**Background**

Owners of home pools want floor and walls cleaned by the filter pump they already have, with no cable or battery in the water. They need a suction pool cleaner that works at the end of an ordinary pool hose. We are a plastics moulder. Our moulds have no unscrewing cores, and assembly is bench work by hand, without glue.

**Goals**

- Clean floor and walls on pumps of 0.5 to 2 hp, from 3.8 m³/h upward.
- Travel at about 3 m/min.
- Swallow leaves, grit and hard debris up to 7 mm.
- Stay the right way up, come away from walls and ladders, and not twist the hose.
- Let the owner clear a blockage, and renew whatever wears fastest, without tools.
- Works cost under 15 euros without hose, at 60,000 a year.

**Constraints**

- It takes a standard sectional hose: 0.8 m sections of 32 mm bore. The cuff's bore is 38.1 mm at its mouth, tapers 1 degree a side and is 44 mm long.
- A regulator at the pool wall, supplied separately, holds the suction to 0.4 bar. Allow for peaks of 0.7 bar when the flow stops suddenly.
- The hose must stay on when the cleaner is lifted by it, yet come off by hand. The cleaner must stand a 150 N pull as a stuck hose is drawn off.
- No more than 550 mm wide and, so that it works in 0.8 m of water, 520 mm high without hose.
- No more than 2 kg dry, with the first hose section.
- It lives in chlorinated or salt water and in the sun, and must not scratch vinyl liners.

The designer's answer:

## What the water has to do

The smallest flow, 3.8 m³/h, is 1.06 l/s. At 0.4 bar that is 42 W, so power is plentiful. The problem is to turn it into movement with nothing that a 7 mm stone can jam.

Three loads matter: 0.7 bar on everything behind the valve, 150 N on the hose joint, and the cleaner's own weight on a wall. Under water that weight is about 2 N.

## Steps instead of wheels

| Choice | Option | Verdict |
|---|---|---|
| Drive | Turbine and geared wheels | Stones must pass the rotor; gears, shafts and bearings strain the cost aim |
| | Hinged hard flap | Its pivot runs in grit |
| | Soft valve that snaps shut | **Chosen:** no pivot, and each water hammer is a step |
| Tube | Upright | The pulse has no part along the floor |
| | 20° to the floor | The low edge of a 370 mm wheel is at 35 + 141 − 174 = 2 mm, and drags |
| | 45° | **Chosen:** 71% of the pulse pushes forward |
| Hold-down | Bare 117 mm sole | Needs 620 Pa of suction on a wall |
| | Wide soft disc | **Chosen:** needs 42 Pa |
| Body | Two welded halves | A long weld under suction, and more labour |
| | One piece round a long core | **Chosen** for cost |

The hold-down figures take friction of 0.3: 2 / 0.3 = 6.7 N, over 0.0108 or 0.16 m².

## A valve that shuts itself

Water passes the sole, a silicone diaphragm, an inner tube and the hose spigot. The diaphragm's waist is a slit of 8 by 34.6 mm, or 263 mm². At 1.06 l/s the water runs there at 4.0 m/s, against 2.8 m/s in the inner tube's 22 mm middle. The fast water lowers the pressure in the waist, which collapses and stops the flow. The gap round the inner tube leads the hose's suction to the diaphragm's outside, which opens it again.

The waist's perimeter stays between 78 and 80 mm along its length, so the 2.8 mm wall shuts mainly by bending. A stiff inlet ring with a 47 mm flange keeps the neck from being drawn through the cartridge's 38 mm throat.

Pumps differ, so the valve is adjustable. A nut on the inner tube bears on the cartridge's cap and draws the tube up by 3 mm in three quarters of a turn. That stretches the diaphragm and widens its slit. The 4 mm pitch on a 33 mm mean diameter climbs at 2.2°, so the thread locks itself. Four pawls click every 30°, or 0.33 mm, and four keys stop the tube from twisting the diaphragm.

## Gripping a floor that curves

The disc is TPU with a 2 mm web, 451 mm over its petals and 480 mm over its pointed fins. It turns on the foot's 102 mm neck with 2 mm of play for grit. To fit it, its 104 mm bore is stretched over the 117 mm sole, by 12.5%.

The foot is TPU too, so only soft material touches the floor. Eight channels in its sole, 20 mm wide and 9 mm high, give 1,370 mm² for water and dirt.

## The leaning tube

The body is HDPE, which just floats. At its weakest, near the cartridge's top, the wall is 2.7 mm on a 32 mm mean radius. As a long tube with E = 800 MPa it collapses at 243 × (2.7/32.3)³ = 0.14 MPa, twice the 0.7 bar peak. A 2 mm wall would fail at about 0.56 bar.

A steel ballast of 28 by 28.5 mm weighs 138 g, or 1.2 N under water, and hangs 54 mm below the axis. With the cleaner rolled on its side it gives 1.2 × 0.71 × 54 = 46 N mm to right it.

## Walls, ladders and a twisting hose

A free wheel round the top of the tube meets walls before the hose joint does. Friction at its rim has 185/28 = 6.6 times the lever of friction at its hub, so it rolls. The height limit allows its centre up to 500 mm along the tube. It sits at 412 mm, just above the swivel.

The spigot's flange turns between two acetal washers. Suction presses the lower one shut, so it is bearing and seal in one. At a mean thrust of about 25 N the friction is 25 × 0.2 × 21 mm = 0.11 N m; a side force of 0.2 N turns it at the end of one hose section, which trails some 0.55 m off the axis.

A 150 N pull goes through the upper washer and the collar's lip to two screws. Each bears on 3 × 6.1 mm of HDPE: 75 / 18.3 = 4.1 MPa on average.

Nothing is driven by a motor, and there are no cables.

## Pieces for a moulder

| Pieces | Material | Process, and what it asks |
|---|---|---|
| Disc, foot | TPU | Injection moulded. Disc: straight pull, fins cored from below. Foot: halves, core, small slides |
| Body | HDPE | Injection moulded. Bore widens toward the mouth, so one core draws out |
| Deflector wheel, 2 ballast caps | HDPE | Injection moulded, straight pull |
| Cartridge, inner tube, spigot, collar | ABS | Injection moulded in halves with cores; the halves form the tube's thread |
| Cartridge cap | ABS | Injection moulded, straight pull |
| Preload nut | Acetal | Injection moulded. Its thread is four lugs with a stepped parting, so nothing unscrews |
| Inlet ring, diaphragm ring, 2 thrust washers | Acetal | Injection moulded |
| Diaphragm | Silicone | Moulded round one core and stripped off |
| Ballast | Mild steel S235 | Sawn from bar, tumbled, powder coated |

Bought: an EPDM O-ring 64.5 × 3, two 3 × 10 screws in 316 stainless, and the hose.

## Bench order and service

1. Press in the ballast and weld its caps on.
2. Put the diaphragm ring and inner tube on the diaphragm. Feed them through the cartridge with its O-ring fitted, then add inlet ring, cap and nut.
3. Slide the cartridge into the mouth until two clips latch.
4. Stack washer, spigot and washer in the upturned collar, and screw it to the body.
5. Stretch on the foot, then the disc. Click on the wheel and push on the hose.

To renew the diaphragm, the owner peels off the foot, pinches the clips, unscrews the nut and draws the valve out downward. The tube's shoulder (37.2 mm) and the diaphragm ring (36.4 mm) pass the 38 mm throat for this.

## Against the brief

- **Floor and walls:** to be tested; a wall needs 42 Pa under the disc.
- **From 3.8 m³/h:** to be tested. The valve should shut at 3.2 m³/h with the nut snug and 4.3 m³/h fully tightened, so small pumps need a low setting.
- **3 m/min:** to be tested; 13 mm × 4 beats/s × 60 = 3.1 m/min.
- **Leaves, grit and 7 mm debris:** to be tested. At rest it passes: the tightest place is 7.6 mm, under the disc at its 14 mm holes, and the slit is 8 mm. Suction may draw the soft disc lower: its sag must be worked out, and the web raised or stiffened if it exceeds 0.6 mm.
- **Upright, free of walls, no twist:** to be tested.
- **Service by hand:** blockages, diaphragm, foot and disc need no tools, though the foot must come off, and the force for that isn't shown: it must be measured. The swivel needs a screwdriver, so its washers must prove to outlast the diaphragm.
- **Hose joint:** the taper fits the cuff. Its hold, estimated at 80 N against some 26 N for the cleaner full of water, is to be tested.
- **150 N pull:** to be tested. The mean stress in the body at the screws is 4 MPa, but the screws also tilt, which loads their outer threads more: up to 4 × 4.1 = 16 MPa, against a yield of some 25. If the threads give, more screws are needed.
- **0.7 bar peaks:** the body has a factor of two in short peaks. Under the steady 0.4 bar it creeps: with a creep modulus of some 200 MPa the same sum gives only 0.35 bar, so the wall must be thickened or stiffened before release. Its creep and the life of the diaphragm's folds are to be tested.
- **Size:** met, 480 mm wide and 458 mm high.
- **Mass:** met, 1.6 kg by estimate.
- **Water and sun:** to be tested, above all on ABS and acetal; if they fail, ASA and polypropylene must replace them. The mild steel ballast relies on its coat and welded caps.
- **Liners:** to be tested.
- **Cost:** not costed; material, machine time, labour and bought parts must be summed against the 15 euros. The motorless valve, one-piece body, snap joints and two screws serve it.

design.py (build123d, millimetres) builds the pieces and their assembly, and ends with product, the parts list, where each made piece names the folder of its shop programs. Its other words: bodies: what moves as one, the first standing still; joins: how the copies of a body hold; joints: a tree, each at 0 in the pose drawn; holds_by: the pair that keeps a setting, or hand, or load; stops: copies that meet at the end of a range; couples: gears, screws, belts and cables; followers: pushed along until they touch; rolls: how it runs on the floor; order: each copy with the way it comes from, and how far; show: about six seconds of the product at work; along: threaded on before the wire is fixed; tube: a soft hose that may be pinched shut; limbs: a latch, tab or flap that bends as part of its piece; yearly: how many are made in a year; spec: the ratings, loads, sizes and flows of such a product; lead: screwed in along its way. Part 1 of 2:

FILE: design.py
"""Diaphragm suction pool cleaner: a finned disc, a leaning body with the diaphragm drive inside, a deflector wheel and a hose swivel."""
import math

from build123d import *
from build123d.topology import SkipClean


# ---------------------------------------------------------------- layout
# A station (a name in _AT) is a distance along the tube from the point where its axis meets the disc's.
LEAN = 45
BASE_Z = 35
DRAFT = 1
SLOPE = math.tan(math.radians(DRAFT))
RISE = (0, math.cos(math.radians(LEAN)), math.sin(math.radians(LEAN)))
TUBE = Plane((0, 0, BASE_Z), x_dir=(-1, 0, 0), z_dir=RISE).location  # z along the tube, y toward its upper side
LEVEL = Plane((0, 0, 0), x_dir=(-1, 0, 0), z_dir=(0, RISE[1], RISE[2]))  # the floor's directions, as the body sees them

# ---------------------------------------------------------------- disc: x runs out through a large hole
SECTORS, SECTOR_START = 10, -29.5
DISC_TURN = 2
DISC_SPAN = 480
DISC_WEB = 2
DISC_LAND = 221  # from this radius out the petals lie flat on the floor
DISC_BORE = 104  # turns on the foot's neck with 2 mm of play for grit
DISC_HUB = (64, 11.5, 15.5)  # radius, underside, top
DISC_CROWN = [(64, 15.3), (123, 8.3), (226, 2)]  # radius, height of the top
DISC_HOLES = [(112, 0, 14), (85, -29.5, 9.5), (170, -20, 7), (156, -74, 7)]  # x, y, diameter
PETAL = [(200, 45), (217, 26), (225.3, 6), (224.3, -22.5), (213, -39), (198, -56)]
FIN_ARCS = [[(122, -7.5), (175, -4.5), (236, -25.5)], [(122, -1), (175, 3.5), (237, -13.5)], [(122, 6), (175, 12), (238, -2.5)]]
FIN_WIDTH, FIN_SLOT = 5.6, 2
FIN_START, FIN_KNEE, FIN_END, FIN_ROOT = (128, 7.8), (139, 13), (234, 14), (224.5, 1.2)  # radius, height
RIDGE = [(96, -38, 8, -0.5), (116, -39.5, 12, 0.7), (140, -44.5, 14, 1.1), (163, -53, 14.5, 1.2), (178, -61, 13, 1.1), (188, -68, 11, 0.9)]  # x, y, half width, height
TALON_ARCS = [[(179, -36.5), (203, -62), (215, -113)], [(170, -68), (192, -85), (214.5, -113)]]
TALON_RIB = 2.4
TALON_UNDER = [(186, 3.3), (206, 2.1), (223, 12.2), (DISC_SPAN / 2, 23.5)]  # radius, height
TALON_FLOOR = [(186, 3.9), (200, 5), (220, 13), (DISC_SPAN / 2, 25.6)]
TALON_CREST = [(186, 4.1), (206, 10.5), (224, 18), (DISC_SPAN / 2, 26.3)]

# ---------------------------------------------------------------- foot: outlines give the right half, front to rear
NECK_D = 102
FOOT_BORE, SEAT_D = 92, 111  # the seat closes all round the body's mouth
SOLE_D, SOLE_H = 117, 11.2
CHANNELS, CHANNEL_W, CHANNEL_H = 8, 20, 9  # between the sole's pads; they pass all that fits under the disc
RIM_Z = (31, 43)
RIM = [(28.5, -69.5), (69, -28.5), (69, 29), (53, 50)]
RIM_OPENING = [(22, -54), (55, -22), (55, 24), (31, 62.5)]
STRAP = [(55, 40), (36, 69.5)]
FLANGE = [(0, -60.3), (25, -60), (60, -25), (60, 26), (35, 66), (0, 66.4)]
FLANGE_T = 4
SEAT_MOUTH = 112  # the flange's seat opens to the rear between two catches
LUG_X, LUG_Y, LUG_Z = (48, 70), (5, 24.5), 17
CHEEK_X, CHEEK_Y, CHEEK_Z, CHEEK_R = (43, 48.5), (15, 48), 20, 10
CHEEK_RIM, CHEEK_SINK = 2.4, 1

# ---------------------------------------------------------------- body
FLARE = [(3, 1, 49, 55), (6, 4, 43.5, 53), (10, 8, 39.5, 52), (16, 14, 36.5, 50)]  # height over the flange's underside, shift along the floor, half width, half length
MOUTH = [(-1, -2, 45, 49), (10, 9, 34, 47)]
FLANGE_LEAD = 2  # a chamfer that leads the flange's front under the foot's lip
NECK_FLANGE_AT, STUB_END_AT = 371, 389
SHOULDER_AT = 48.5  # the cartridge's seal stops here, close behind its clips
BODY_SKIN = [(40.6, -55), (36.3, 105), (34.9, 157), (33.6, 203), (31.6, 209), (31, 245), (25.3, 272), (23.7, 368.4)]  # radius, station
BODY_BORE = [(37.8, -55), (36, 32), (35.3, 37), (35, SHOULDER_AT), (33.6, SHOULDER_AT), (31, 200), (28.9, 208), (28.2, 244), (22.5, 271), (21, 364), (18.9, 369), (18.7, STUB_END_AT)]
GUIDE_RIB = [(49, 33, 0.8), (53, 30.3, 2), (208, 28.9, 4.8)]  # station, crest, width: one each side of the bore, for the cartridge's keyways
SEAM_W, SEAM_H = 0.6, 0.12  # the mould's parting line
NECK_FLANGE_D, STUB_D = 60, 47
FACETS, FACET_AT, FACET_DEPTH = (30, 150, 210, 330), 320, 0.7  # shallow flats that run out down the neck
EJECTORS, EJECTOR_D, EJECTOR_SINK = [(34, -9), (16.5, 77), (21.5, 132), (18.5, 182), (12.5, 226)], 6, 0.2  # up, station
KEY_X, KEY_W, KEY_L, KEY_PLAY = 25.3, 7.4, 11.5, 0.15  # two pads that clock the collar and give its screws 2 d of thread
BLADE = 2.2  # wings and scoops at their edge
WING_EDGE = [(26, 3, 247), (30.5, 3.5, 236), (41, 5, 211), (52.5, 7, 188), (58, 9.5, 170), (60, 12, 153), (58.5, 14, 133), (53, 15, 114),
             (47.5, 15, 99), (44.5, 13.5, 87), (43, 8.5, 79), (44, 0, 73.5), (47, -8, 71.5), (51, -13, 73.5), (56, -15, 80), (64, -17, 93),
             (70, -19.5, 108), (69, -21.5, 118), (59, -24.5, 132), (43, -28, 149), (30, -29.3, 157), (15, -30, 162)]  # out, up, station
RIB_LEAN, RIB_T = 26, 1.4
SCOOP_RIBS = [(95, [(46, 15), (49, 3), (57, -16.2)]), (117, [(52, 14.6), (55.5, 0), (68, -19.3)]), (139, [(45, 12.9), (47.5, -7), (56, -23.5)])]  # station; out, up
POD_TOP = 29
POD_LOOP = [(POD_TOP, 3), (POD_TOP, 50), (13, 46), (7.5, 22), (11, 5)]  # up, station
POD_EDGE = [(28, -22), (40.5, -10.5), (47.5, 3), (51.5, 18), (51, 33), (47.5, 52)]  # out, station
WINDOW, WINDOW_AT = 7, 24.5
KEEL_T = 4
KEEL_ENDS = [(-32, 127), (-30, 236)]  # up, station
BULB_D, BULB_UP, BULB_AT = 38, -54, 176
SLEEVE_D, SLEEVE_L = 33.2, 12
BALLAST_D, BALLAST_L, BALLAST_PRESS = 28, 28.5, 0.08  # its coat adds 0.16 to the press
CAP_SKIRT, CAP_RIBS, CAP_RIB_T = 4, 4, 1.4  # the caps' ribs close on the ballast's ends
WELD_SHEAR, WELD_L = 0.2, 1.5  # a shear joint: so much of the sleeve melts as the cap sinks home

# ---------------------------------------------------------------- drive
# Fast water draws the diaphragm's waist shut; the suction, led round the inner tube to its outside, opens it again. Each beat is one step.
CARTRIDGE_AT, CARTRIDGE_L = 32, 172
THROAT_D, THROAT_L, NOSE_D = 38, 18, 46
ORING_BORE, ORING_CORD = 64.5, 3
LAND_D, LAND_T, SEAL_Z = 69.4, 2.5, SHOULDER_AT - CARTRIDGE_AT
GROOVE_D, GROOVE_W = 64.9, 4
GROOVE_Z = SEAL_Z - LAND_T - GROOVE_W / 2
CLIP_T, CLIP_W, CLIP_L, BARB_X, BARB_W = 2.5, 14, 54, 37.1, 4.6  # the clips reach out of the mouth: pinch them, and draw the cartridge by their hooks
CLIP_R, CLIP_HOOK, CLIP_FLARE = 31.7, 5, 0.6
KEYWAY_W, KEYWAY_Z, KEYWAY_FLARE, KEYWAY_T = 2.3, 44, 35, 2.4  # each flares half way round, and turns the clips to their windows before the seal grips
KEYWAY_CREST = [(33.1, SEAL_Z - 1), (31.8, 95)]  # radius, z
CAP_L, CAP_D, CAP_CATCH = 14, 51.8, 9
CAP_AT = CARTRIDGE_AT + CARTRIDGE_L - CAP_L
CAP_BARB, CAP_BARB_Y, CAP_HUB_D = 0.7, 4.5, 41
CLIP_PLAY, CAP_PLAY = 0.4, 0.3  # behind the catches, once they have latched
# The nut bears on the cap and draws the inner tube up. That stretches the diaphragm, widens its slit from 8 to 11 mm, and raises the flow that shuts it from 3.2 to 4.3 m3/h.
STRETCH = 3  # until the tube's shoulder meets the cap
THREAD_D, THREAD_PITCH, THREAD_DEPTH, THREAD_FLANK, THREAD_PLAY = 34.4, 4, 1.4, 15, 0.3  # a moulded thread that locks itself
THREAD_AT, THREAD_TURNS, THREAD_LAND = 206, 3, 1
NUT_AT, NUT_L, NUT_D, NUT_BORE, NUT_GRIP_Z = CAP_AT + CAP_L, 32, 39, THREAD_D + 2 * THREAD_PLAY, 15
NUT_RIBS, NUT_RIB_D = 12, 3
NUT_LUGS, NUT_LUG_ANGLE = 4, 70
NUT_LAND = THREAD_PITCH - THREAD_LAND - 2 * THREAD_DEPTH * math.tan(math.radians(THREAD_FLANK)) - THREAD_PLAY
NUT_THREAD_Z = THREAD_AT + 1.5 * THREAD_PITCH + THREAD_PLAY / 2 - NUT_AT - 0.02  # the lugs bear under the tube's thread
PAWL_SWING = 3.5  # degrees, as a rib passes
PAWLS, PAWL_R, PAWL_T, PAWL_W, PAWL_L = 4, 20.3, 2.2, 7, 20  # they click over the nut's ribs, so that the pulse can't shake it loose
DIAPHRAGM_AT, DIAPHRAGM_L, DIAPHRAGM_WALL = 28, 140, 2.8  # silicone of 60 Shore A
INLET_D, INLET_SQUEEZE = 48, 0.9  # its flange, and its ribs' oversize in the throat
BUSH_D, BUSH_BORE, BUSH_L, BUSH_FLANGE_T, BUSH_BARB = 31, 27, 20, 2, 0.6  # the inlet ring holds the neck open, so that the hammer can't draw it through the throat
WAIST = [(28, 12.8, 12.5), (37, 13.3, 11.6), (52, 15, 8.4), (66, 16.7, 5.2), (78, 17.3, 4), (88, 16.7, 5.2), (100, 14.6, 9), (110, 13, 12), (114, 12.8, 12.5)]  # z, half width and half height of a round-ended slit
FOLD_BEAD_D, FOLD_BEAD_H = 4.4, 1  # a bead along each fold carries the mould's seam
WAIST_RIBS, WAIST_RIB_T, WAIST_RIB_Z = (-7, 0, 7), 2.4, 86  # they keep the outlet's half from turning in
LIP_ROOT, LIP_TIP, LIP_HALF, LIP_UP, LIP_RANGE = 38, 80, 14, 10, (-10, 5)  # the waist's two sides, from wide open to nearly shut
RING_Z, RING_H, RING_BORE, RING_D = 131, 4, 32.4, 36.4
PIPE_AT, PIPE_L, PIPE_D, PIPE_BORE = 146, 244, 28.4, 24.4
PIPE_SHOULDER, PIPE_SHOULDER_D = CAP_AT - STRETCH - PIPE_AT, 37.2
PIPE_KEYS, PIPE_KEY_W, PIPE_KEY_L = 4, 2, 13  # they slide in the cap, so that the nut can't twist the diaphragm

# ---------------------------------------------------------------- swivel
COLLAR_D, COLLAR_LIP_Z = 54, 27
COLLAR_FLANGE_D, COLLAR_FLANGE_Z = 69, (14.8, 18)
BEAD_D, BEAD_Z = 56, 23
JOURNAL_D, JOURNAL_Z = 56.2, (35, 49)  # the collar runs on up the wheel's hub, so that a wall can't tilt the wheel
SCREW_AT, SCREW_SEAT, SCREW_HEAD = 378.5, 29.1, (5.3, 2)
SCREW_D, SCREW_L, SCREW_PITCH, SCREW_PILOT = 3, 10, 1.34, 2.2
BOSS_D, BOSS_X = 11, 31
WASHER_T, WASHER_BORE, WASHER_D = 1.5, 39.2, 46.6
SPIGOT_AT, SPIGOT_L, TAIL_D = 372, 74, 37.1
CUFF_D, CUFF_TAPER, CUFF_L = 38.1, 1, 44  # the standard 1 1/2 inch (38 mm) pool hose cuff: its bore at the mouth, degrees a side, and length
CUFF_GRIP = 0.2  # the spigot is so much larger
SPIGOT_BARBS, SPIGOT_BARB, SPIGOT_BARB_BACK, SPIGOT_BARB_L = (34, 39, 44), 0.3, 1, 4  # ramped both ways, so that a hand draws the cuff off; inside the wheel's hub
SPIGOT_FLANGE_AT, SPIGOT_FLANGE_T = STUB_END_AT + WASHER_T, 2.5
FLANGE_FALL = 0.05  # draft on the flange's upper face
SPIGOT_FLANGE_Z = SPIGOT_FLANGE_AT - SPIGOT_AT
TOP_WASHER_AT = SPIGOT_FLANGE_AT + SPIGOT_FLANGE_T
END_PLAY = 0.5

# ---------------------------------------------------------------- deflector wheel
WHEEL_AT, WHEEL_TURN = 412, 63
SPOKES = 5
OUTER_RING, INNER_RING = (181, 8, 6.4), (102.5, 7, 5.6)  # radius, width, thickness
SPOKE = [(29.8, 4.5), (70, 2.6), (102.5, 0), (127, -4.5), (150, -11.5), (167, -19), (180, -30)]  # radius, angle
SPOKE_W, SPOKE_T, GUSSET_T = 8.4, 4.6, 3
GUSSET_THROAT = [(160, 14.8), (166, 16), (171, 16.4), (175.5, 15.8), (178.5, 13.5)]  # radius, angle
GUSSET_BLEND = [(157, 15.5), (171, 29), (178.5, 48)]
HUB_D, HUB_Z = 62.4, (-23.1, 9)  # the fingers' tips rest on the collar's flange
HUB_PLAY, HUB_LIFT = 0.3, 0.6  # round the collar, and along it until the hooks meet the bead
HUB_FLANGE_D, HUB_FLANGE_T = 81, 3
SLOTS, SLOT_W, SLOT_TOP, SLOT_TURN = 6, 10.5, -7, 8

# ---------------------------------------------------------------- hose: one section of 0.8 m, trailing
HOSE_AT = SPIGOT_AT + SPIGOT_L + 1  # the corrugations start here
CUFF_WALL, CUFF_LAP = 1.8, 0.1  # the cuff is drawn as stretched over the spigot and its barbs
HOSE_D, HOSE_BORE, HOSE_ROOT, HOSE_PITCH = 38.5, 32, 34.5, 5.5
HOSE_WAY = [(0, 0, 0), (-0.5, -5.5, 26), (-1.5, -23, 53), (-1, -57, 91), (7, -119, 158), (21, -208, 240), (42, -303, 315), (72, -372, 367), (112, -430, 408), (166, -480, 443)]


def outline(points, plane=Plane.XZ, corners=()):
    """A closed outline; corners lists (index, radius) of those that are rounded. On XZ it is a section to revolve."""
    with BuildSketch() as flat:
        with BuildLine():
            Polyline(points, close=True)
        make_face()
        for index, radius in corners:
            fillet(flat.vertices().sort_by_distance((*points[index], 0))[0], radius)
    return plane * flat.face()


def both_sides(half):
    return half + [(-x, y) for x, y in reversed(half) if x]


def polar(radius, angle):
    return radius * math.cos(math.radians(angle)), radius * math.sin(math.radians(angle))


def talon_section(top, lift=0):
    """The section between the pointed fin's underside and a curve above it, to revolve."""
    under = [(r, z + lift) for r, z in TALON_UNDER]
    with BuildSketch(Plane.XZ) as sketch:
        with BuildLine():
            Polyline(top[0], under[0], under[1])
            Spline(under[1:])
            Line(under[-1], top[-1])
            Spline(top)
        make_face()
    return sketch.sketch


def arc_wall(points, width, height):
    """A drafted wall along an arc, as wide as given at that height."""
    arc = Edge.make_three_point_arc(*points)
    start, centre = Vector(points[0]), arc.arc_center
    foot, top = width / 2 + (height + 1) * SLOPE, width / 2 - 2 * SLOPE
    across = Plane(start, x_dir=(start - centre).normalized(), z_dir=(start - centre).cross(Vector(0, 0, 1)))
    with BuildPart() as wall:
        revolve(outline([(-foot, -1), (foot, -1), (top, height + 2), (-top, height + 2)], across), Axis(centre, (0, 0, -1)), math.degrees(arc.length / arc.radius))
    return wall.part


def crown(radius):
    """Height of the disc's top face."""
    (r0, z0), (r1, z1) = next(pair for pair in zip(DISC_CROWN, DISC_CROWN[1:]) if radius <= pair[1][0])
    return z0 + (z1 - z0) * (radius - r0) / (r1 - r0)


def fin_envelope(inset):
    """What the three fins fill, or with an inset their slots: a ramp, a flat top and an end that leans out."""
    start, knee, end = (FIN_START[0] + 2 * inset, FIN_START[1] - inset / 4), (FIN_KNEE[0] + inset / 2, FIN_KNEE[1] - inset), (FIN_END[0], FIN_END[1] - inset)
    if inset:
        return outline([(start[0] - 8, 2), start, knee, (end[0] + 1, end[1]), (end[0] + 1, -0.5), (start[0] - 8, -0.5)])
    return outline([start, knee, end, FIN_ROOT, (start[0] + 5, crown(start[0] + 5) - 1)])


def disc_fins(inset=0):
    with BuildPart() as fins:
        add([arc_wall(points, FIN_WIDTH - 2 * inset, FIN_END[1]) for points in FIN_ARCS])
        revolve(fin_envelope(inset), Axis.Z, mode=Mode.INTERSECT)
    return fins.part


def disc_ridge(drop, depth):
    """The low ridge between two petals; dropped by the web's thickness, it is the channel beneath."""
    way = Edge.make_spline([Vector(x, y) for x, y, _, _ in RIDGE])
    sections = []
    for x, y, half, high in RIDGE:
        side = way.tangent_at(way.param_at_point((x, y, 0))).cross(Vector(0, 0, 1)) * half
        left, middle, right = (p + Vector(0, 0, crown(p.length) - drop) for p in (Vector(x, y) - side, Vector(x, y), Vector(x, y) + side))
        sink = Vector(0, 0, depth)
        sections.append(Face(Wire([Edge.make_three_point_arc(left - sink, middle + Vector(0, 0, high), right - sink),
                                   Edge.make_three_point_arc(right - sink, middle - sink - Vector(0, 0, 0.3), left - sink)])))
    with BuildPart() as ridge:
        loft(sections)
    return ridge.part


def talon_plan():
    with BuildSketch() as plan:
        with BuildLine():
            for points in TALON_ARCS:
                ThreePointArc(points)
            Line(TALON_ARCS[0][0], TALON_ARCS[1][0])
            Line(TALON_ARCS[0][-1], TALON_ARCS[1][-1])
        make_face()
    return plan.sketch


def disc_talon():
    """A pointed fin: a tongue that curls up, with a rib along each edge."""
    with BuildPart() as ribs:
        for points in TALON_ARCS:
            add(arc_wall(points, TALON_RIB, TALON_CREST[-1][1]))
        revolve(talon_section(TALON_CREST), Axis.Z, mode=Mode.INTERSECT)
    with BuildPart() as talon:
        extrude(talon_plan(), TALON_CREST[-1][1], dir=(0, 0, 1))
        revolve(talon_section(TALON_FLOOR, 0.3), Axis.Z, mode=Mode.INTERSECT)
        add(ribs.part)
    return talon.part


def disc_sector():
    """One tenth of the disc: a petal with its three hollow fins, a ridge that ends in a pointed fin, and four holes."""
    hub_r, hub_under, hub_top = DISC_HUB
    bore, pitch = DISC_BORE / 2, 360 / SECTORS
    with BuildSketch() as petals:
        with BuildLine():
            for k in range(SECTORS):
                a, b, c, d, e, f = (Vector(p).rotate(Axis.Z, k * pitch) for p in PETAL)
                ThreePointArc(a, b, c)
                RadiusArc(c, d, c.length)
                ThreePointArc(d, e, f)
                Line(f, a.rotate(Axis.Z, -pitch))
        make_face()
    under = [(r, z - DISC_WEB) for r, z in reversed(DISC_CROWN)]
    web = [(bore + 0.6, hub_top), *DISC_CROWN, under[0], (DISC_LAND, 0), *under[1:], (hub_r - 4, hub_under), (bore + 0.1, hub_under), (bore, hub_top - 0.6)]
    with BuildPart() as sector:
        revolve(outline(web, Plane.XZ.rotated((0, 0, SECTOR_START))), Axis.Z, pitch)
        extrude(petals.sketch, hub_top + 1, dir=(0, 0, 1), mode=Mode.INTERSECT)
        with BuildSketch():
            for x, y, d in DISC_HOLES:
                with Locations((x, y)):
                    Circle(d / 2)
        extrude(amount=hub_top, mode=Mode.SUBTRACT)
        add([disc_ridge(0, 0.9), disc_fins()])
        add([disc_ridge(DISC_WEB, 0.9), disc_fins((FIN_WIDTH - FIN_SLOT) / 2)], mode=Mode.SUBTRACT)
        add(disc_talon())
    return sector.part


def make_disc():
    sector = disc_sector()
    with BuildPart() as disc, SkipClean():
        add([sector.rotate(Axis.Z, k * 360 / SECTORS, transform=True) for k in range(SECTORS)], clean=False)
    return disc.part


def foot_bore():
    return [(FOOT_BORE / 2 + 1.2, 0), (FOOT_BORE / 2 + 0.5, CHANNEL_H + 0.5), (FOOT_BORE / 2, BASE_Z)]


def foot_seat(rear):
    """The slot that takes the body's flange, run out as far as rear."""
    with BuildPart() as seat:
        with BuildSketch(Plane.XY.offset(BASE_Z)):
            add(outline(both_sides(FLANGE), Plane.XY))
            Rectangle(SEAT_MOUTH, rear, align=(Align.CENTER, Align.MIN))
        extrude(amount=FLANGE_T)
    return seat.part


def foot_recess(length):
    """The sunk panel in the right cheek, run out sideways by length."""
    front, rear, low = LUG_Y[1] + CHEEK_RIM, CHEEK_Y[1] - CHEEK_RIM, CHEEK_Z + CHEEK_RIM
    with BuildPart() as recess:
        extrude(outline([(front, low), (rear, low), (rear, RIM_Z[0]), (front, RIM_Z[0])], Plane.YZ.offset(CHEEK_X[1] - CHEEK_SINK), [(1, CHEEK_R - CHEEK_RIM)]), length, dir=(1, 0, 0))
    return recess.part


def make_foot():
    neck, sole, lip = NECK_D / 2, SOLE_D / 2, BASE_Z + FLANGE_T
    with BuildPart() as rim:
        extrude(outline(both_sides(RIM), Plane.XY.offset(RIM_Z[0])), RIM_Z[1] - RIM_Z[0], dir=(0, 0, 1))
        fillet(rim.edges().filter_by(Axis.Z), 6)
        fillet(rim.edges().group_by(Axis.Z)[-1], 5)
        fillet(rim.edges().group_by(Axis.Z)[0], 3.5)
    with BuildPart() as strap:
        extrude(outline(both_sides(STRAP), Plane.XY.offset(lip)), RIM_Z[1] - lip - 0.2, dir=(0, 0, 1))
        fillet(strap.edges().filter_by(Axis.Z), 4)
        fillet(strap.edges().group_by(Axis.Z)[-1], 2)
    with BuildPart() as lug:
        extrude(outline([(LUG_X[0], LUG_Z), (LUG_X[1], LUG_Z), (LUG_X[1], RIM_Z[1] - 2), (LUG_X[0], RIM_Z[1] - 2)], Plane.XZ.offset(-LUG_Y[0]), [(2, 4)]), LUG_Y[1] - LUG_Y[0], dir=(0, 1, 0))
        extrude(outline([(CHEEK_Y[0], CHEEK_Z), (CHEEK_Y[1], CHEEK_Z), (CHEEK_Y[1], RIM_Z[0] + 3), (CHEEK_Y[0], RIM_Z[0] + 3)], Plane.YZ.offset(CHEEK_X[0]), [(1, CHEEK_R)]), CHEEK_X[1] - CHEEK_X[0], dir=(1, 0, 0))
        add(foot_recess(CHEEK_SINK), mode=Mode.SUBTRACT)
        with Locations((LUG_X[1] - 10, LUG_Y[0], RIM_Z[1])):
            Box(8, SEAM_W, 2 * SEAM_H)
        with BuildSketch(Plane.XZ.offset(-LUG_Y[1])):  # cored from behind
            with Locations((sum(LUG_X) / 2 - 0.3, (LUG_Z + RIM_Z[0]) / 2 + 1.5)):
                RectangleRounded(16, 10.5, 2)
        extrude(amount=LUG_Y[1] - LUG_Y[0] - 4, taper=DRAFT, mode=Mode.SUBTRACT)
    half = CHANNEL_W / 2
    with BuildPart() as channel:
        extrude(outline([(-half, 0), (half, 0), (half - 0.5, CHANNEL_H), (0.5 - half, CHANNEL_H)], Plane.YZ.offset(neck - 10), [(2, 3), (3, 3)]), 20, dir=(1, 0, 0))
    with BuildPart() as foot:
        revolve(outline([(0, 0), (sole - 0.5, 0), (sole, CHANNEL_H + 0.5), (sole - 0.2, SOLE_H - 0.3), (neck, SOLE_H), (neck, RIM_Z[0]), (SEAT_D / 2, RIM_Z[0]), (SEAT_D / 2, BASE_Z), (0, BASE_Z)], corners=[(1, 1)]), Axis.Z)
        add([rim.part, strap.part, lug.part, lug.part.mirror(Plane.YZ)])
        revolve(outline([(0, 0), *foot_bore(), (0, BASE_Z)]), Axis.Z, mode=Mode.SUBTRACT)
        with PolarLocations(0, CHANNELS):
            add(channel.part, mode=Mode.SUBTRACT)
        add(foot_seat(STRAP[-1][1]), mode=Mode.SUBTRACT)
        extrude(outline(both_sides(RIM_OPENING), Plane.XY.offset(lip)), RIM_Z[1] - lip, dir=(0, 0, 1), taper=-DRAFT, mode=Mode.SUBTRACT)
    return foot.part


def blade(place, along, thickness):
    """Cut through a wall that stands out sideways from the tube as far as place, with a round edge and draft."""
    half, root = thickness / 2, 8
    grown = half + (place.X - root) * SLOPE * 0.6
    with BuildSketch(Plane((0, place.Y, place.Z), x_dir=(1, 0, 0), z_dir=(0, along.Y, along.Z))) as sketch:
        with BuildLine():
            Polyline((place.X - half, half), (root, grown), (root, -grown), (place.X - half, -half))
            ThreePointArc((place.X - half, -half), (place.X, 0), (place.X - half, half))
        make_face()
    return sketch.sketch.face()


def body_wing():
    """The wing, which curls under itself into a scoop with three ribs."""
    edge, steps = Edge.make_spline([Vector(p) for p in WING_EDGE]), 70
    lean = math.tan(math.radians(RIB_LEAN))
    with BuildPart() as wing:
        loft([blade(edge @ (k / steps), edge % (k / steps), BLADE) for k in range(steps + 1)])
        for station, corners in SCOOP_RIBS:
            loft([blade(Vector(x, y, station + y * lean), Vector(0, 1, lean), RIB_T) for x, y in corners], ruled=True)
    return wing.part


def body_pod():
    """The low fin above the foot, with its blind pocket."""
    root, reach = 20, 35
    side = Plane.YZ.offset(root)
    loop = outline(POD_LOOP, side, [(1, 9), (2, 6), (3, 30), (4, 6)])
    plate = outline([(POD_TOP, -30), (POD_TOP, 10), (POD_TOP - 3.2, 10), (POD_TOP - 3.2, -30)], side)
    with BuildSketch(side) as pocket:
        add(side.to_local_coords(loop))
        offset(amount=-3.2)
    with BuildSketch(Plane.XZ.offset(-POD_TOP - 1)) as plan:
        with BuildLine():
            Spline(POD_EDGE)
            Polyline(POD_EDGE[-1], (root - 1, POD_EDGE[-1][1]), (root - 1, POD_EDGE[0][1]), POD_EDGE[0])
        make_face()
    with BuildPart() as pod:
        extrude((loop + plate).faces(), reach, dir=(1, 0, 0), taper=DRAFT)
        extrude(pocket.sketch, reach, taper=-DRAFT, mode=Mode.SUBTRACT)
        extrude(plan.sketch, 28, dir=(-0.2, -1, 0), mode=Mode.INTERSECT)
    return pod.part


def body_keel():
    r = BULB_D / 2
    low, tip, high = (Vector(BULB_UP, BULB_AT) + Vector(polar(r, a)) for a in (230, 180, 112))
    with BuildPart() as keel:
        with BuildSketch(Plane.YZ):
            with BuildLine():
                Polyline(KEEL_ENDS[1], (KEEL_ENDS[1][0] + 2, BULB_AT), KEEL_ENDS[0], low)
                round_end = ThreePointArc(low, tip, high)
                Spline(high, KEEL_ENDS[1], tangents=(round_end % 1, (0.05, 1)))
            make_face()
        extrude(amount=KEEL_T / 2, both=True)
        with BuildSketch(Plane.YZ):
            with Locations((BULB_UP, BULB_AT)):
                Circle(SLEEVE_D / 2)
        extrude(amount=SLEEVE_L / 2, both=True, taper=DRAFT)
        bore, end = (BALLAST_D - BALLAST_PRESS) / 2, SLEEVE_L / 2
        seat = both_sides([(0, bore), (end - 1, bore + end * SLOPE), (end, bore + 0.5), (end, 0)])
        revolve(outline(seat, Plane((0, BULB_UP, BULB_AT))), Axis((0, BULB_UP, BULB_AT), (1, 0, 0)), mode=Mode.SUBTRACT)
    return keel.part


def body_bore():
    return outline([(0, BODY_BORE[0][1]), *BODY_BORE, (0, STUB_END_AT)], corners=[(8, 40), (9, 60)])


def body_guide():
    """A pointed rib along the bore."""
    (r0, z0), (r1, z1) = BODY_BORE[4:6]
    with BuildPart() as guide:
        for station, crest, width in GUIDE_RIB:
            root = r0 + 0.3 + (r1 - r0) * (station - z0) / (z1 - z0)
            with BuildSketch(Plane.XY.offset(station)):
                with Locations(((crest + root) / 2, 0)):
                    Rectangle(root - crest, width)
        loft(ruled=True)
    return guide.part


def seam(skin, corners=()):
    """The parting line, at the front and the back of a turned skin (radius, z)."""
    line = [(r + SEAM_H, z) for r, z in skin]
    with BuildPart() as ridge:
        extrude(outline([*line, *[(r - 1, z) for r, z in reversed(skin)]], Plane.YZ, corners), SEAM_W / 2, both=True)
        mirror(about=Plane.XZ)
    return ridge.part


def body_flare(sections):
    """Where the tube widens sideways into its flange."""
    with BuildPart() as flare:
        for height, forward, width, length in sections:
            with BuildSketch(LEVEL.offset(height)):
                with Locations((0, forward)):
                    Ellipse(width, length)
        loft()
    return flare.part


def collar_keys(play=0):
    """A bar across the stub, whose ends stand out as the two pads; with play, their keyways."""
    with BuildPart() as keys:
        with BuildSketch(Plane.XY.offset(-0.5)):
            Rectangle(2 * (KEY_X + play), KEY_W + 2 * play)
        extrude(amount=KEY_L + 0.5 + 3 * play, taper=DRAFT)
    return keys.part


def make_body():
    flange, stub, under = NECK_FLANGE_D / 2, STUB_D / 2, BODY_SKIN[-1][1]
    neck = [(flange, under + 0.3), (flange, NECK_FLANGE_AT - 0.2), (stub, NECK_FLANGE_AT), (stub - 0.1, STUB_END_AT - 0.6), (stub - 0.7, STUB_END_AT)]
    reach = max(x for x, _ in FLANGE) + 1
    with BuildPart() as base:
        extrude(outline(both_sides(FLANGE), LEVEL), FLANGE_T, dir=LEVEL.z_dir)
        roof = [(-reach, -1), (reach, -1), (reach, FLANGE_T - 0.7), (0, FLANGE_T), (-reach, FLANGE_T - 0.7)]
        extrude(outline(roof, LEVEL * Plane.XZ), 80, both=True, mode=Mode.INTERSECT)
        front = FLANGE[0][1]
        lead = [(front - 1, FLANGE_T - FLANGE_LEAD - 1), (front + FLANGE_LEAD + 1, FLANGE_T + 1), (front - 1, FLANGE_T + 1)]
        extrude(outline(lead, LEVEL * Plane.YZ), reach, both=True, mode=Mode.SUBTRACT)
        add(body_flare(FLARE))
    with BuildPart() as ejectors:
        with BuildSketch(Plane.YZ):
            with Locations(EJECTORS):
                Circle(EJECTOR_D / 2)
        extrude(amount=-BODY_SKIN[0][0])
        revolve(outline([(0, BODY_SKIN[0][1]), *[(r - EJECTOR_SINK, z) for r, z in BODY_SKIN], (0, under)]), Axis.Z, mode=Mode.SUBTRACT)
    (r0, z0), (r1, _) = BODY_SKIN[-2:]
    run_out = r0 + (r1 - r0) * (FACET_AT - z0) / (under - z0)
    facet = [(run_out + 0.1, FACET_AT - 3), (r1 - FACET_DEPTH, under - 3), (r1 + 0.3, under - 1.5), (r0, under - 1.5)]
    side = [body_wing(), body_pod()]
    with BuildPart() as body:
        revolve(outline([(0, BODY_SKIN[0][1]), *BODY_SKIN, *neck, (0, STUB_END_AT)], corners=[(4, 6), (5, 6), (6, 40), (7, 60), (8, 1)]), Axis.Z)
        extrude([outline(facet, Plane.XZ.rotated((0, 0, angle))) for angle in FACETS], r1 / 2, both=True, mode=Mode.SUBTRACT)
        add(ejectors.part, mode=Mode.SUBTRACT)
        add(seam(BODY_SKIN, [(3, 6), (4, 6), (5, 40), (6, 60)]))
        add(side + [part.mirror(Plane.YZ) for part in side])
        split(bisect_by=LEVEL, keep=Keep.TOP)
        add([base.part, body_keel()])
        with Locations((0, 0, NECK_FLANGE_AT)):
            add(collar_keys())
        revolve(body_bore(), Axis.Z, mode=Mode.SUBTRACT)
        add(body_flare(MOUTH), mode=Mode.SUBTRACT)
        with PolarLocations(0, 2):
            add(body_guide())
        for way in (1, -1):
            with BuildSketch(Plane((way * GROOVE_D / 2, 0, WINDOW_AT), x_dir=(0, 1, 0), z_dir=(way, 0, 0))):
                Rectangle(WINDOW, WINDOW)
            extrude(amount=9, taper=-DRAFT, mode=Mode.SUBTRACT)
        with Locations(Plane.YZ * Pos(0, SCREW_AT)):
            Cylinder(SCREW_PILOT / 2, 2 * KEY_X + 1, mode=Mode.SUBTRACT)
    return body.part


def make_ballast():
    with BuildPart() as ballast:
        Cylinder(BALLAST_D / 2, BALLAST_L)
    return ballast.part


def make_ballast_cap():
    outer, inner, stop = BULB_D / 2, SLEEVE_D / 2, (BALLAST_L - KEEL_T) / 2
    shear = inner - 0.1 - WELD_SHEAR
    with BuildPart() as ribs:
        with BuildSketch(Plane.XY.offset(stop)):
            with PolarLocations(inner - 4, CAP_RIBS):
                Rectangle(8, CAP_RIB_T)
        extrude(amount=outer + CAP_SKIRT - stop, taper=-DRAFT)
        with Locations((0, 0, CAP_SKIRT)):
            Sphere(inner + 0.5, mode=Mode.INTERSECT)
    with BuildPart() as cap:
        with BuildSketch(Plane.XZ):
            with BuildLine():
                Polyline((shear, CAP_SKIRT), (shear + 0.03, CAP_SKIRT - WELD_L), (inner, CAP_SKIRT - WELD_L - 0.5), (inner + 0.05, 0.5), (inner + 0.5, 0), (outer, 0), (outer - 0.1, CAP_SKIRT))
                arcs = [CenterArc((0, CAP_SKIRT), r, 0, 90) for r in (shear, outer - 0.1)]
                Line(arcs[0] @ 1, arcs[1] @ 1)
            make_face()
        revolve(axis=Axis.Z)
        add(ribs.part)
    return cap.part


def cartridge_bore():
    seat, cap = CARTRIDGE_L - CAP_L, CAP_D / 2
    return [(THROAT_D / 2 + 0.6, 0), (THROAT_D / 2, 1), (THROAT_D / 2 + 0.2, THROAT_L), (23.7, 38), (cap - 1.1, seat), (cap + 0.05, seat), (cap + 0.2, CARTRIDGE_L - 0.8), (cap + 0.8, CARTRIDGE_L)]


def cartridge_pocket():
    """The hollow under the seal, from the nose round to the clips' tips."""
    groove, back, foot = GROOVE_D / 2, CLIP_R, SEAL_Z - GROOVE_W - 2 * LAND_T
    return [(NOSE_D / 2, 0), (NOSE_D / 2 + 0.3, SEAL_Z - LAND_T), (groove - 2.3, SEAL_Z - LAND_T), (groove - 2.1, foot), (back, foot), (back + CLIP_FLARE, -CLIP_L)]


def cartridge_clip():
    """A spring leaf with a barb for the body's window, and a finger hook at its end."""
    (back, foot), (tip, end) = cartridge_pocket()[-2:]
    catch, face = WINDOW_AT - WINDOW / 2 - CARTRIDGE_AT + CLIP_PLAY, tip + CLIP_T
    leaf = [(back, foot + 1), (tip, end), (face + CLIP_HOOK, end), (face + CLIP_HOOK, end + CLIP_T), (face, end + CLIP_T + 0.2), (back + CLIP_T, foot + 1)]
    with BuildPart() as clip:
        revolve(outline(leaf, corners=[(2, 0.8), (3, 0.8), (4, 1)]), Axis.Z)
        with Locations((face, 0)):
            Box(face, CLIP_W, 3 * CLIP_L, mode=Mode.INTERSECT)
        extrude(outline([(back + 1, catch), (BARB_X, catch), (BARB_X, catch + 1.5), (back + 1, catch + WINDOW + 2)]), BARB_W / 2, both=True)
    return clip.part


def cartridge_keyways():
    """Two ribs that leave a keyway on each side, and flare from it until they meet at the top and the bottom."""
    (wide, low), (narrow, high) = KEYWAY_CREST
    gap, flare = KEYWAY_W / 2, math.radians(KEYWAY_FLARE)
    knee, rise = KEYWAY_Z - KEYWAY_T * math.tan(flare / 2), (wide - gap) / math.tan(flare)
    rib = [(gap, low), (gap + KEYWAY_T, low), (gap + KEYWAY_T, knee), (wide + KEYWAY_T, knee + rise), (wide, KEYWAY_Z + rise), (gap, KEYWAY_Z)]
    with BuildPart() as ribs:
        extrude(outline(rib, Plane.YZ), wide + 1, both=True, taper=DRAFT * 0.6)
        mirror(about=Plane.XZ)
        revolve(outline([(0, low), (wide, low), (narrow, high), (0, high)]), Axis.Z, mode=Mode.INTERSECT)
    return ribs.part


def make_cartridge():
    land, groove, top = LAND_D / 2, GROOVE_D / 2, CAP_D / 2 + 2.4
    low, high = GROOVE_Z - GROOVE_W / 2, GROOVE_Z + GROOVE_W / 2
    *pocket, (_, foot), _ = cartridge_pocket()
    seal = [(land, foot + 0.1), (land, low - 0.1), (groove, low), (groove, high), (land, high + 0.1), (land, SEAL_Z - 0.3), (land - 0.3, SEAL_Z), (land - 1.5, SEAL_Z), (NOSE_D / 2 - 1, SEAL_Z + 0.7)]
    with BuildPart() as cartridge:
        revolve(outline([(0, 0), *pocket, *seal, (26.2, 37), (top, CARTRIDGE_L - 1), (top - 0.5, CARTRIDGE_L), (0, CARTRIDGE_L)]), Axis.Z)
        add(cartridge_keyways())
        revolve(outline([(0, 0), *cartridge_bore(), (0, CARTRIDGE_L)]), Axis.Z, mode=Mode.SUBTRACT)
        with PolarLocations(0, 2):
            add(cartridge_clip())
        with Locations([(0, y, CARTRIDGE_L - CAP_L + CAP_CATCH + CAP_PLAY - 2.5) for y in (CAP_BARB_Y, -CAP_BARB_Y)]):
            Box(LAND_D, 5, 5, mode=Mode.SUBTRACT)
    return cartridge.part


def make_cartridge_cap():
    outer, hub, bore, fall = CAP_D / 2, CAP_HUB_D / 2, NUT_BORE / 2, CAP_CATCH * SLOPE
    with BuildPart() as barbs:
        revolve(outline([(outer - 1, 4.5), (outer - 0.2, 4.5), (outer + CAP_BARB, CAP_CATCH - 0.8), (outer + CAP_BARB, CAP_CATCH), (outer - 1, CAP_CATCH)]), Axis.Z)
        with Locations([(0, y, CAP_CATCH) for y in (CAP_BARB_Y, -CAP_BARB_Y)]):
            Box(LAND_D, 4.4, CAP_L, mode=Mode.INTERSECT)
    with BuildPart() as cap:
        revolve(outline([(outer - 2, 0), (outer - 0.4, 0), (outer - fall, 0.5), (outer, CAP_CATCH), (outer - 0.1, CAP_L), (outer - 2.1, CAP_L), (outer - 2.2, CAP_CATCH)]), Axis.Z)
        revolve(outline([(bore + 0.4, 0), (hub - 0.2, 0), (hub, CAP_CATCH), (hub - 0.1, CAP_L), (bore + 0.1, CAP_L), (bore, CAP_CATCH), (bore + 0.1, 0.5)]), Axis.Z)
        with BuildSketch(Plane.XY.offset(CAP_CATCH)):
            with PolarLocations(bore, PIPE_KEYS):
                Rectangle(PIPE_SHOULDER_D - NUT_BORE + 0.6, PIPE_KEY_W + 0.4)
        extrude(amount=CAP_CATCH, both=True, taper=-DRAFT, mode=Mode.SUBTRACT)
        with BuildSketch(Plane.XY.offset(CAP_CATCH)):  # the suction passes between the spokes
            with PolarLocations((outer + hub) / 2 - 1, PAWLS, 180 / PAWLS):
                Rectangle(outer - hub, PAWL_W + 0.6)
        extrude(amount=CAP_L - CAP_CATCH, taper=DRAFT)
        with BuildSketch(Plane.XY.offset(CAP_L)):
            with PolarLocations(PAWL_R + PAWL_T / 2, PAWLS, 180 / PAWLS):
                SlotOverall(PAWL_W, PAWL_T, rotation=90)
        extrude(amount=PAWL_L, taper=DRAFT * 0.6)
        revolve(outline([(PAWL_R, CAP_L + PAWL_L - 2), (PAWL_R + 0.9, CAP_L + PAWL_L), (PAWL_R - 1, CAP_L + PAWL_L)]), Axis.Z, mode=Mode.SUBTRACT)
        add(barbs.part)
    return cap.part


def thread_ridge(crest, root, land, turns):
    """A right-hand ridge that starts on the x axis; root is the radius at which it is sunk into its wall."""
    half = land / 2 + abs(crest - root) * math.tan(math.radians(THREAD_FLANK))
    with BuildPart() as ridge:
        with BuildLine():
            way = Helix(THREAD_PITCH, THREAD_PITCH * turns, crest)
        sweep(outline([(root, -half), (crest, -land / 2), (crest, land / 2), (root, half)]), way, is_frenet=True)
    return ridge.part


def nut_lugs():
    """Angle and height of the middle of each of the lugs that make up the nut's one turn of thread."""
    return [(360 * (k + 0.5) / NUT_LUGS, NUT_THREAD_Z + THREAD_PITCH * (k + 0.5) / NUT_LUGS) for k in range(NUT_LUGS)]


def make_preload_nut():
    outer, bore, first, last = NUT_D / 2, NUT_BORE / 2, nut_lugs()[0][1], nut_lugs()[-1][1]
    lug = thread_ridge(THREAD_D / 2 - THREAD_DEPTH, bore + 0.4, NUT_LAND, NUT_LUG_ANGLE / 360)
    with BuildPart() as nut:
        revolve(outline([(bore + 0.3, 0), (outer - 0.2, 0), (outer, NUT_GRIP_Z), (outer - 0.2, NUT_L), (bore + 0.2, NUT_L), (bore, last), (bore, first)]), Axis.Z)
        add([Pos(0, 0, z - THREAD_PITCH * NUT_LUG_ANGLE / 720) * Rot(0, 0, angle - NUT_LUG_ANGLE / 2) * lug for angle, z in nut_lugs()])
        with BuildSketch(Plane.XY.offset(NUT_GRIP_Z)):
            with PolarLocations(outer, NUT_RIBS):
                Circle(NUT_RIB_D / 2)
        extrude(amount=NUT_L - NUT_GRIP_Z - 1, taper=DRAFT)
    return nut.part


def pipe_barbs():
    r = PIPE_D / 2
    return [p for z in (0, 5, 10, 15) for p in ((r - 0.6, z), (r + 0.3, z + 4), (r - 0.6, z + 4.2))]


def bush_skin():
    r = BUSH_D / 2
    return [(r, 0), (r, BUSH_L - 4), (r + BUSH_BARB, BUSH_L - 3.9), (r - 0.6, BUSH_L)]


def waist(wall):
    with BuildPart() as tube:
        for z, a, b in WAIST:
            with BuildSketch(Plane.XY.offset(z)):
                SlotOverall(2 * (a + wall), 2 * (b + wall))
        loft()
    return tube.part

def diaphragm_bore():
    """The passage: a socket for the inlet ring, the flattened waist and a socket for the inner tube. Both sockets are grooved for their barbs."""
    (first, radius, _), last, socket, grip = WAIST[0], WAIST[-1][0], PIPE_AT - DIAPHRAGM_AT, 0.2
    inlet = [(r - grip, z) for r, z in bush_skin()]
    outlet = [(r - grip, z + socket) for r, z in pipe_barbs()]
    with BuildPart() as bore:
        add(waist(0))
        revolve(outline([(0, 0), *inlet, (BUSH_BORE / 2, BUSH_L), (radius + 0.3, first), (0, first)]), Axis.Z)
        revolve(outline([(0, last), (radius + 0.3, last), (radius + 0.3, socket), *outlet, (outlet[-1][0], DIAPHRAGM_L - 1), (PIPE_D / 2 + 0.5, DIAPHRAGM_L), (0, DIAPHRAGM_L)]), Axis.Z)
    return bore.part


def make_diaphragm():
    (first, radius, _), last, throat = WAIST[0], WAIST[-1][0], THROAT_D / 2
    flange, skin, groove = CARTRIDGE_AT - DIAPHRAGM_AT, radius + DIAPHRAGM_WALL + 0.6, RING_BORE / 2
    ribs = [p for z in (8, 12, 16) for p in ((throat - 1, z - 1.3), (throat + INLET_SQUEEZE, z - 0.4), (throat + INLET_SQUEEZE, z + 0.4), (throat - 1, z + 1.3))]
    bead = [(throat - 1, flange + THROAT_L), (throat + 1.1, flange + THROAT_L + 2.5), (throat + 1.1, flange + THROAT_L + 3.5)]
    slit = min(b for _, _, b in WAIST)
    with BuildPart() as fold:
        for z, a, _ in WAIST[1:-1]:
            with BuildSketch(Plane.XY.offset(z)):
                with Locations((a + DIAPHRAGM_WALL + FOLD_BEAD_H - FOLD_BEAD_D / 2, 0)):
                    Circle(FOLD_BEAD_D / 2)
        loft()
    with BuildPart() as diaphragm:
        add([waist(DIAPHRAGM_WALL), fold.part, fold.part.mirror(Plane.YZ)])
        for x in WAIST_RIBS:
            crest = math.sqrt(skin ** 2 - x ** 2)
            rib = [(slit + DIAPHRAGM_WALL, WAIST_RIB_Z), (crest, WAIST_RIB_Z + 10), (crest, last + 1)]
            extrude(outline(both_sides(rib), Plane.YZ.offset(x)), WAIST_RIB_T / 2, both=True)
        revolve(outline([(0, 0), (INLET_D / 2 - 0.5, 0), (INLET_D / 2, 0.5), (INLET_D / 2, flange), (throat - 1, flange), *ribs, *bead, (skin, first), (0, first)]), Axis.Z)
        revolve(outline([(0, last), (skin, last), (groove + 1.4, last + 3), (groove + 1.4, RING_Z), (groove, RING_Z),
                         (groove, RING_Z + RING_H), (groove + 1.2, RING_Z + RING_H), (groove + 0.4, DIAPHRAGM_L), (0, DIAPHRAGM_L)]), Axis.Z)
        add(diaphragm_bore(), mode=Mode.SUBTRACT)
    return diaphragm.part


def bush_bore():
    return [(BUSH_BORE / 2 + 1.5, -BUSH_FLANGE_T), (BUSH_BORE / 2 + 0.2, 0), (BUSH_BORE / 2, BUSH_L)]


def make_inlet_ring():
    rim = INLET_D / 2 - 0.5
    with BuildPart() as ring:
        revolve(outline([(rim, -BUSH_FLANGE_T), (rim, -0.2), *bush_skin(), *reversed(bush_bore())]), Axis.Z)
    return ring.part


def flat_ring(bore, diameter, height):
    return outline([(bore / 2 + 0.3, 0), (diameter / 2, 0), (diameter / 2, height), (bore / 2, height), (bore / 2, 0.3)])


def make_diaphragm_ring():
    with BuildPart() as ring:
        revolve(flat_ring(RING_BORE, RING_D, RING_H), Axis.Z)
    return ring.part


def pipe_bore():
    return [(PIPE_BORE / 2, 0), (PIPE_BORE / 2 - 1.2, PIPE_L / 2), (PIPE_BORE / 2, PIPE_L)]


def make_inner_tube():
    r, rim = PIPE_D / 2, PIPE_SHOULDER_D / 2
    shoulder = [(r - 0.6, DIAPHRAGM_AT + DIAPHRAGM_L - PIPE_AT), (r, DIAPHRAGM_AT + DIAPHRAGM_L - PIPE_AT + 1), (r, PIPE_SHOULDER - 2.8), (rim, PIPE_SHOULDER - 2.5), (rim, PIPE_SHOULDER), (r, PIPE_SHOULDER + 0.1)]
    key, guide = PIPE_SHOULDER + PIPE_KEY_L, HOSE_BORE / 2 - 0.5
    turn = thread_ridge(THREAD_D / 2, r - 0.4, THREAD_LAND, 1)
    with BuildPart() as ribs:  # a key for the cap, and a guide that centres the tube in the spigot and lets the suction by
        extrude(outline([(r - 1, PIPE_SHOULDER - 1), (rim - 0.1, PIPE_SHOULDER - 1), (rim - 0.1, key - 2), (r - 1, key + 1)]), PIPE_KEY_W / 2, both=True)
        extrude(outline([(r - 1, PIPE_L - 20), (guide, PIPE_L - 17), (guide, PIPE_L - 6), (r - 1, PIPE_L - 2)]), PIPE_KEY_W / 2, both=True)
    with BuildPart() as tube:
        revolve(outline([*pipe_barbs(), *shoulder, (r, PIPE_L - 0.6), (r - 0.6, PIPE_L), *reversed(pipe_bore())]), Axis.Z)
        with PolarLocations(0, PIPE_KEYS):
            add(ribs.part)
        with Locations([(0, 0, THREAD_AT - PIPE_AT + k * THREAD_PITCH) for k in range(THREAD_TURNS)]):
            add(turn)
    return tube.part


def collar_bore():
    """Over the body's stub and the washers, in to the lip, and out again round the hose's cuff."""
    lip, eye, sleeve = TOP_WASHER_AT + WASHER_T + END_PLAY - NECK_FLANGE_AT, WASHER_BORE / 2, JOURNAL_D / 2 - 2.8
    return [(STUB_D / 2 + 0.8, 0), (STUB_D / 2 + 0.25, 0.6), (STUB_D / 2 + 0.02, lip), (eye, lip), (eye - 0.05, COLLAR_LIP_Z),
            (sleeve - 1.3, COLLAR_LIP_Z), (sleeve - 1.2, JOURNAL_Z[0] - 3), (sleeve, JOURNAL_Z[0]), (sleeve + 0.3, JOURNAL_Z[1])]


def make_collar():
    r, flange, (low, high), screw = COLLAR_D / 2, COLLAR_FLANGE_D / 2, COLLAR_FLANGE_Z, SCREW_AT - NECK_FLANGE_AT
    bead = [(r, BEAD_Z), (BEAD_D / 2, BEAD_Z + 0.05), (BEAD_D / 2, BEAD_Z + 1.4), (r - 0.6, COLLAR_LIP_Z)]
    journal = [(r - 0.6, JOURNAL_Z[0] - 3), (JOURNAL_D / 2, JOURNAL_Z[0]), (JOURNAL_D / 2, JOURNAL_Z[1] - 2), (r, JOURNAL_Z[1])]
    with BuildPart() as collar:
        revolve(outline([(r, 0), (r, low), (flange, low + 0.7), (flange, high - 0.7), (r, high), *bead, *journal, *reversed(collar_bore())]), Axis.Z)
        add([seam([(r, 0), (r, low + 0.5)]), seam([(flange, low + 0.7), (flange, high - 0.7)])])
        for way in (1, -1):
            face = Plane((way * (r - 2), 0, screw), x_dir=(0, 1, 0), z_dir=(way, 0, 0))
            with BuildSketch(face):
                Circle(BOSS_D / 2)
                with Locations((0, way * 0.7)):
                    Rectangle(1.6, low - 0.4)
            extrude(amount=BOSS_X - r + 2, taper=DRAFT)
            for diameter, floor in ((SCREW_HEAD[0] + 0.9, SCREW_SEAT), (SCREW_D + 0.5, STUB_D / 2 - 1)):
                with BuildSketch(face.offset(BOSS_X - r + 2)):
                    Circle(diameter / 2)
                extrude(amount=floor - BOSS_X, taper=DRAFT, mode=Mode.SUBTRACT)
        add(collar_keys(KEY_PLAY), mode=Mode.SUBTRACT)
    return collar.part


def make_screw():
    """Thread-forming screw for plastics, with a pan head and a blunt end."""
    r, head, high = SCREW_D / 2, SCREW_HEAD[0] / 2, SCREW_HEAD[1]
    with BuildPart() as screw:
        revolve(outline([(0, -SCREW_L), (r - 0.2, -SCREW_L), (r, -SCREW_L + 0.2), (r, 0), (head, 0), (head, high - 0.9), (head - 0.9, high), (0, high)]), Axis.Z)
        with BuildSketch(Plane.XY.offset(high)):
            Rectangle(3, 0.7)
            Rectangle(0.7, 3)
        extrude(amount=-1.4, mode=Mode.SUBTRACT)
    return screw.part


def make_thrust_washer():
    """One each side of the spigot's flange. Suction presses the lower one shut, so that it is both bearing and seal; the upper takes the hose's tugs."""
    with BuildPart() as washer:
        revolve(flat_ring(WASHER_BORE, WASHER_D, WASHER_T), Axis.Z)
    return washer.part


def spigot_radius(z):
    """The standard cuff's taper, and the grip on it."""
    return (CUFF_D + CUFF_GRIP) / 2 - (z - (HOSE_AT - CUFF_L - SPIGOT_AT)) * math.tan(math.radians(CUFF_TAPER))


def spigot_barbs():
    return [(spigot_radius(z + along) + high, z + along) for z in SPIGOT_BARBS for along, high in ((0, 0), (SPIGOT_BARB_BACK, SPIGOT_BARB), (SPIGOT_BARB_L, 0))]


def spigot_bore():
    return [(HOSE_BORE / 2 + 0.8, 0), (HOSE_BORE / 2, 1), (HOSE_BORE / 2 - 0.9, SPIGOT_L)]


def make_spigot():
    tail, low, high = TAIL_D / 2, SPIGOT_FLANGE_Z, SPIGOT_FLANGE_Z + SPIGOT_FLANGE_T
    flange, tip = WASHER_D / 2 - 0.3, spigot_radius(SPIGOT_L - 1)
    with BuildPart() as spigot:
        revolve(outline([(tail - 0.75, 0), (tail - 0.2, 0.6), (tail, low), (flange, low), (flange, high - FLANGE_FALL), (spigot_radius(high), high), *spigot_barbs(), (tip, SPIGOT_L - 1), (tip - 0.8, SPIGOT_L), *reversed(spigot_bore())]), Axis.Z)
    return spigot.part


def hub_bore():
    """From the fingers' tips up: a lead-in, the hook that runs under the collar's bead, its square ledge, and the bore that runs on bead and journal."""
    hook, bore = COLLAR_D / 2 + HUB_PLAY, BEAD_D / 2 + HUB_PLAY
    ledge = NECK_FLANGE_AT + BEAD_Z - WHEEL_AT - HUB_LIFT
    return [(hook + 1.2, HUB_Z[0]), (hook, HUB_Z[0] + 2.5), (hook, ledge), (bore, ledge), (bore + 0.35, HUB_Z[1])]


def wheel_spoke():
    """A swept spoke, with the web that blends it into the outer ring."""
    ring = OUTER_RING[0]
    with BuildPart() as spoke:
        with BuildLine():
            way = Spline([polar(r, -a) for r, a in SPOKE])
        with BuildSketch(Plane(way @ 0, x_dir=(way % 0).cross(Vector(0, 0, 1)), z_dir=way % 0)):
            Ellipse(SPOKE_W / 2, SPOKE_T / 2)
        sweep(path=way)
        with BuildSketch():
            with BuildLine():
                throat = Spline([polar(r, a) for r, a in GUSSET_THROAT])
                blend = ThreePointArc([polar(r, a) for r, a in GUSSET_BLEND])
                back = RadiusArc(polar(ring + 1, GUSSET_THROAT[-1][1]), polar(ring + 1, GUSSET_BLEND[-1][1]), -ring - 1)
                for ends in ((throat @ 0, blend @ 0), (throat @ 1, back @ 0), (blend @ 1, back @ 1)):
                    Line(ends)
            make_face()
        extrude(amount=GUSSET_T / 2, both=True)
    return spoke.part


def make_deflector_wheel():
    hub, flange, half = HUB_D / 2, HUB_FLANGE_D / 2, HUB_FLANGE_T / 2
    with BuildPart() as wheel:
        revolve(outline([(hub - 0.4, HUB_Z[0]), (hub, -half), (flange, -half), (flange, half), (hub, half), (hub - 0.2, HUB_Z[1]), *reversed(hub_bore())]), Axis.Z)
        with BuildSketch(Plane.XY.offset(SLOT_TOP)):
            with PolarLocations(hub - 2, SLOTS, SLOT_TURN):
                Rectangle(10, SLOT_W)
        extrude(amount=HUB_Z[0], taper=-DRAFT, mode=Mode.SUBTRACT)
        with BuildSketch(Plane.XZ):
            for radius, width, thickness in (OUTER_RING, INNER_RING):
                with Locations((radius, 0)):
                    SlotOverall(width, thickness)
        revolve(axis=Axis.Z)
        with PolarLocations(0, SPOKES):
            add(wheel_spoke())
    return wheel.part


def make_hose():
    """Female cuff, ring corrugations and serrated male cuff: one skin, out along the outside and back through the bore."""
    way = Edge.make_spline([Vector(p) for p in HOSE_WAY], [Vector(0, 0, 1), (Vector(HOSE_WAY[-1]) - Vector(HOSE_WAY[-2])).normalized()], scale=False)
    rings, crest, root, bore = round(way.length / HOSE_PITCH), HOSE_D / 2, HOSE_ROOT / 2, HOSE_BORE / 2
    end = HOSE_AT - SPIGOT_AT
    taper = [(spigot_radius(z), z) for z in (end - CUFF_L + 0.6, SPIGOT_L)]
    socket = [(r - CUFF_LAP / 2, z - end) for r, z in (taper[0], *spigot_barbs(), taper[1])]
    mouth, tip = socket[0][0], socket[-1][0]

    def circle(part, radius, beyond=0):
        return Edge.make_circle(radius, Plane(way @ part, x_dir=Vector(0, 1, 1).cross(way % part), z_dir=way % part).offset(beyond))

    female = [*reversed(socket), (mouth + 0.6, -CUFF_L), (mouth + CUFF_WALL, -CUFF_L), (tip + CUFF_WALL + 0.3, -0.6)]
    rib = [(0, root), (0.1, crest - 0.4), (0.5, crest), (0.9, crest - 0.4)]
    teeth = [p for z in (17, 22, 27) for p in ((mouth + 0.2, z), (mouth - 0.5, z + 4.5))]
    male = [(root, 0), (crest + 1.5, 0.5), (crest + 1.5, 11), (mouth, 13), *teeth, (tip, 13 + CUFF_L), (bore, 13 + CUFF_L)]
    skin = [*[circle(0, r, z) for r, z in female],
            *[circle((k + part) / rings, r) for k in range(rings) for part, r in rib][2:],
            *[circle(1, r, z) for r, z in male],
            *[circle((k / 40) ** 1.3, bore) for k in range(40, -1, -1)]]
    with BuildPart() as hose:
        add(Solid(Shell([Face.make_surface_from_curves(a, b) for a, b in zip(skin, skin[1:] + skin[:1])])), clean=False)
    return hose.part


def make_o_ring():
    with BuildPart() as ring:
        Torus((ORING_BORE + ORING_CORD) / 2, ORING_CORD / 2)
    return ring.part


def at(station):
    return TUBE * Pos(0, 0, station)


if __name__ == "__main__":
    ballast_cap, screw, washer = make_ballast_cap(), make_screw(), make_thrust_washer()
    bulb = TUBE * Pos(0, BULB_UP, BULB_AT)
    assembly = Compound(children=[
        Rot(0, 0, DISC_TURN) * make_disc(),  # Disc-1
        Location() * make_foot(),  # Foot-1
        TUBE * make_body(),  # Body-1
        bulb * Rot(0, 90, 0) * make_ballast(),  # Ballast-1
        *[bulb * Rot(0, turn, 0) * Pos(0, 0, KEEL_T / 2) * ballast_cap for turn in (90, -90)],  # Ballast cap
        at(CARTRIDGE_AT) * make_cartridge(),  # Cartridge-1
        at(CARTRIDGE_AT + GROOVE_Z) * make_o_ring(),  # O-ring-1
        at(CAP_AT) * make_cartridge_cap(),  # Cartridge cap-1
        at(NUT_AT) * make_preload_nut(),  # Preload nut-1
        at(DIAPHRAGM_AT) * make_diaphragm(),  # Diaphragm-1
        at(DIAPHRAGM_AT) * make_inlet_ring(),  # Inlet ring-1
        at(DIAPHRAGM_AT + RING_Z) * make_diaphragm_ring(),  # Diaphragm ring-1
        at(PIPE_AT) * make_inner_tube(),  # Inner tube-1
        *[at(station) * washer for station in (STUB_END_AT, TOP_WASHER_AT)],  # Thrust washer
        at(SPIGOT_AT) * make_spigot(),  # Spigot-1
        at(NECK_FLANGE_AT) * make_collar(),  # Collar-1
        *[at(SCREW_AT) * Rot(0, turn, 0) * Pos(0, 0, SCREW_SEAT) * screw for turn in (90, -90)],  # Screw
        at(WHEEL_AT) * Rot(0, 0, WHEEL_TURN) * make_deflector_wheel(),  # Deflector wheel-1
        at(HOSE_AT) * make_hose(),  # Hose-1
    ])

BLUE, GREY, WHITE = "#17a3ee plastic", "#85888f plastic", "#f1f1ec plastic"
UP = list(RISE)
DOWN = [-v for v in RISE]
pawls = {f"pawl {k + 1}": Pos(0, 0, CAP_L) * place for k, place in enumerate(PolarLocations(PAWL_R + PAWL_T / 2, PAWLS, 180 / PAWLS))}
STEP = 13  # travel in one beat: about 3 m/min at four beats a second
on_axis = lambda station: list(at(station).position)
product = {
    "name": "Diaphragm suction pool cleaner",
    "yearly": 60000,
